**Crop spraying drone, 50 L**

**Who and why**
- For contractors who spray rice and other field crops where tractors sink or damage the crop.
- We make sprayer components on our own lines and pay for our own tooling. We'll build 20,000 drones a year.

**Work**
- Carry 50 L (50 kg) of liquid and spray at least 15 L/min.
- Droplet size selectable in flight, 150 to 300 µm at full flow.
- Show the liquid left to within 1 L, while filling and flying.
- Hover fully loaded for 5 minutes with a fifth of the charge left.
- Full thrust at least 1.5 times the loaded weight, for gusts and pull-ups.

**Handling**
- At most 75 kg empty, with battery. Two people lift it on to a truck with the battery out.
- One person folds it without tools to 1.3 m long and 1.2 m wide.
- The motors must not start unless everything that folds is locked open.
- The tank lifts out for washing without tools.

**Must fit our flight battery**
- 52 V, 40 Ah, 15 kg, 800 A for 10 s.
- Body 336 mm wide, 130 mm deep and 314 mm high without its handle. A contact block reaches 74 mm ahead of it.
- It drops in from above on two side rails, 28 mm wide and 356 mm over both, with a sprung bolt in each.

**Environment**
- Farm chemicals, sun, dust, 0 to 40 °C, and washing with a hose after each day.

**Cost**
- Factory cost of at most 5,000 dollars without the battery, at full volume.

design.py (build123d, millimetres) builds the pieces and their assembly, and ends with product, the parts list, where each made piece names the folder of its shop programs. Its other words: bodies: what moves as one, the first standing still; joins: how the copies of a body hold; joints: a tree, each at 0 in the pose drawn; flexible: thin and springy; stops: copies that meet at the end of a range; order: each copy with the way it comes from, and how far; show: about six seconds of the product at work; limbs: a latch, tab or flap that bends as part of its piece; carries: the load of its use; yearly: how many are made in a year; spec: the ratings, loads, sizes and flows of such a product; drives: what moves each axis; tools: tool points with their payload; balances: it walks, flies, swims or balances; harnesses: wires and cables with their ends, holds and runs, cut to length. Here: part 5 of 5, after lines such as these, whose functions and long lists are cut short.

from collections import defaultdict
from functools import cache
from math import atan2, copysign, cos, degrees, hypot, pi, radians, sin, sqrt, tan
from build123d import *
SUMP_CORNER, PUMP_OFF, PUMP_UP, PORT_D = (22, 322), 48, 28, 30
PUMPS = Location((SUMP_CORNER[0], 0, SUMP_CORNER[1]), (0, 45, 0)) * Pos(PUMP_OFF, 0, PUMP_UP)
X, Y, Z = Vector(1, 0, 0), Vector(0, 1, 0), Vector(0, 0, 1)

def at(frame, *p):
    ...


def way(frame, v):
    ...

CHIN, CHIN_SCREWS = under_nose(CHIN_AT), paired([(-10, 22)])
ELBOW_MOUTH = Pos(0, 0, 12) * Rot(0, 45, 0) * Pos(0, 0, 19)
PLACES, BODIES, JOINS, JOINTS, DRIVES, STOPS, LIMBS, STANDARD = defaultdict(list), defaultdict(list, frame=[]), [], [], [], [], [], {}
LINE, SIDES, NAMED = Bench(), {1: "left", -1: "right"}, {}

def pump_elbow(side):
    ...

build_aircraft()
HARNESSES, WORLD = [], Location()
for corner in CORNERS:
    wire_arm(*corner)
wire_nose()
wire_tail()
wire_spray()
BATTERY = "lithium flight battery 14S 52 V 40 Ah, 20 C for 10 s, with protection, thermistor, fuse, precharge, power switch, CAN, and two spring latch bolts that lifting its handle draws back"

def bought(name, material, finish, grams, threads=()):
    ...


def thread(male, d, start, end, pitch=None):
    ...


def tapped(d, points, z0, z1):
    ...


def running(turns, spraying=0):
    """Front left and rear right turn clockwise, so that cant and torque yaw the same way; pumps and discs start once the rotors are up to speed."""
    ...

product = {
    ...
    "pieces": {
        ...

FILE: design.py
        "Impeller magnet": bought("eight-pole ring magnet 36 x 9 on a steel back plate, sealed in PP, with carbon bush 4 x 8 x 11", "neodymium", "black plastic", 52),
        "Volute O-ring": {"bought": "ORING 52.5x1.5", "material": "rubber FKM"},
        "Collar O-ring": {"bought": "ORING 30x2", "material": "rubber FKM"},
        "Lid gasket": bought("closed-cell EPDM foam gasket 160 x 150 x 2.8", "foam", "black rubber", 1.5),
        "Fill strainer": bought("basket strainer 150 x 89, flange 158", "PP", "white plastic", 45),
        "Vent valve": bought("push-in tank vent valve 12, 30 L/min of air at 3 mbar", "silicone", "#e6cfae plastic", 1.5),
        "Hood insert": {"bought": "INSERT M3x4"},
        "RTK antenna": bought("RTK helix antenna, M8 stud", "ASA", "#9ba1a8 plastic", 35, [thread(True, 8, Z * 0, Z * -12)]),
        "Rod aerial": bought("2.4 and 5.8 GHz rod aerial, M8 stud", "ASA", "#55585d plastic", 14, [thread(True, 8, Z * 0, Z * -11)]),
        "Chin camera": bought("pilot camera, 12 V 2 W", "PC", "#6f747a plastic", 110, tapped(3, CHIN_SCREWS, 0, 8)),
        "Camera bar": bought("stereo fisheye camera, 180 mm base, 12 V 3 W", "aluminium", "#3a3c40 paint", 160),
        "Blade washer": bought("PTFE thrust washer 12.2 x 42 x 1", "PTFE", "#e6dcc6 plastic", 2.8),
        "Disc spring": bought("disc spring DIN 2093 C, 25 x 12.2 x 0.7, stainless, 550 N, free height 1.6, drawn at its fitted height", "stainless spring steel 301", "stainless steel", 2.05),
        "Blade bolt": bought("hex flange bolt M8 x 30, class 10.9, zinc flake, with locking patch, DIN 6921", "steel", "zinc steel", 20, [thread(True, 8, Z * -2.5, Z * -30)]),
        "Battery": bought(BATTERY, "aluminium", "#6c7076 paint", 14960),
        "Battery bolt": bought(BATTERY, "stainless steel 304", "stainless steel", 20),
        "Dowel sleeve": bought("hollow dowel 8 x 6.3 x 10", "steel", "zinc steel", 1.5),
        "Striker": bought("hardened dowel pin ISO 8734 8 x 20, martensitic stainless, 50 HRC", "stainless steel 420", "stainless steel", 7.8),
        "Clocking pin": {"bought": "ISO2338 5x6", "finish": "stainless steel"},
        "Shim ring": bought("shim ring DIN 988 20 x 28, chosen from 0.3 to 0.8", "stainless steel 304", "stainless steel", 1.2),
        "Terminal insert": {"bought": "INSERT M5x8"},
        "Power terminal": bought("solder-in power bush for an M5 screw, 11 x 11, 250 A", "copper", "tin-plated copper", 7.7),
        "Cable lug": bought("crimped tube lug 16 mm2, M5", "copper", "tin-plated copper", 8),
        "Blanking plug": bought("cavity sealing plug 4", "PA6", "black plastic", 0.2),
        "Feed fuse": bought("sealed bolt-on fuse 15 A 80 V with M6 tab and lead", "PBT", "black plastic", 8),
        "Radar O-ring": {"bought": "ORING 118x3", "material": "rubber EPDM"},
        "Blind rivet": bought("closed-end blind rivet 2.4 x 6, aluminium", "aluminium", "black paint", 0.1),
        **STANDARD,
    },
    "bodies": BODIES,
    "joins": JOINS,
    "joints": sorted(JOINTS, key=lambda joint: (joint["on"] != "frame", joint["on"].endswith("rotor"))),
    "stops": STOPS,
    "limbs": LIMBS,
    "drives": DRIVES,
    "tools": [{"on": "Tank-1", "at": [-100, 0, 620], "payload_kg": 50}],
    "carries": [{"on": ["Tank-1"], "newtons": 490}],
    "balances": True,
    "harnesses": HARNESSES,
    "order": LINE.steps,
    "show": [{"move": running(1), "seconds": 1.5}, {"light": True, "seconds": 0.3}, {"move": running(7, 12), "seconds": 4.2, "steady": True}],
    "spec": {"grams": 60000, "volts": 52, "watts": 15000,  # empty, with battery; loaded hover
             "loads": [{"on": f"Hub plate-{k}", "newtons": 550, "way": way(place, Z), "at": place.position} for k, place in enumerate(PLACES["Hub plate"], 1) if k % 2],  # full thrust
             "flows": [{"of": "water", "bar": 2, "in": at(PUMPS, -PUMP_OFF, 0, 0), "out": at(pump_elbow(side) * ELBOW_MOUTH, 0, 0, -2), "bore": 5} for side in SIDES]},
}
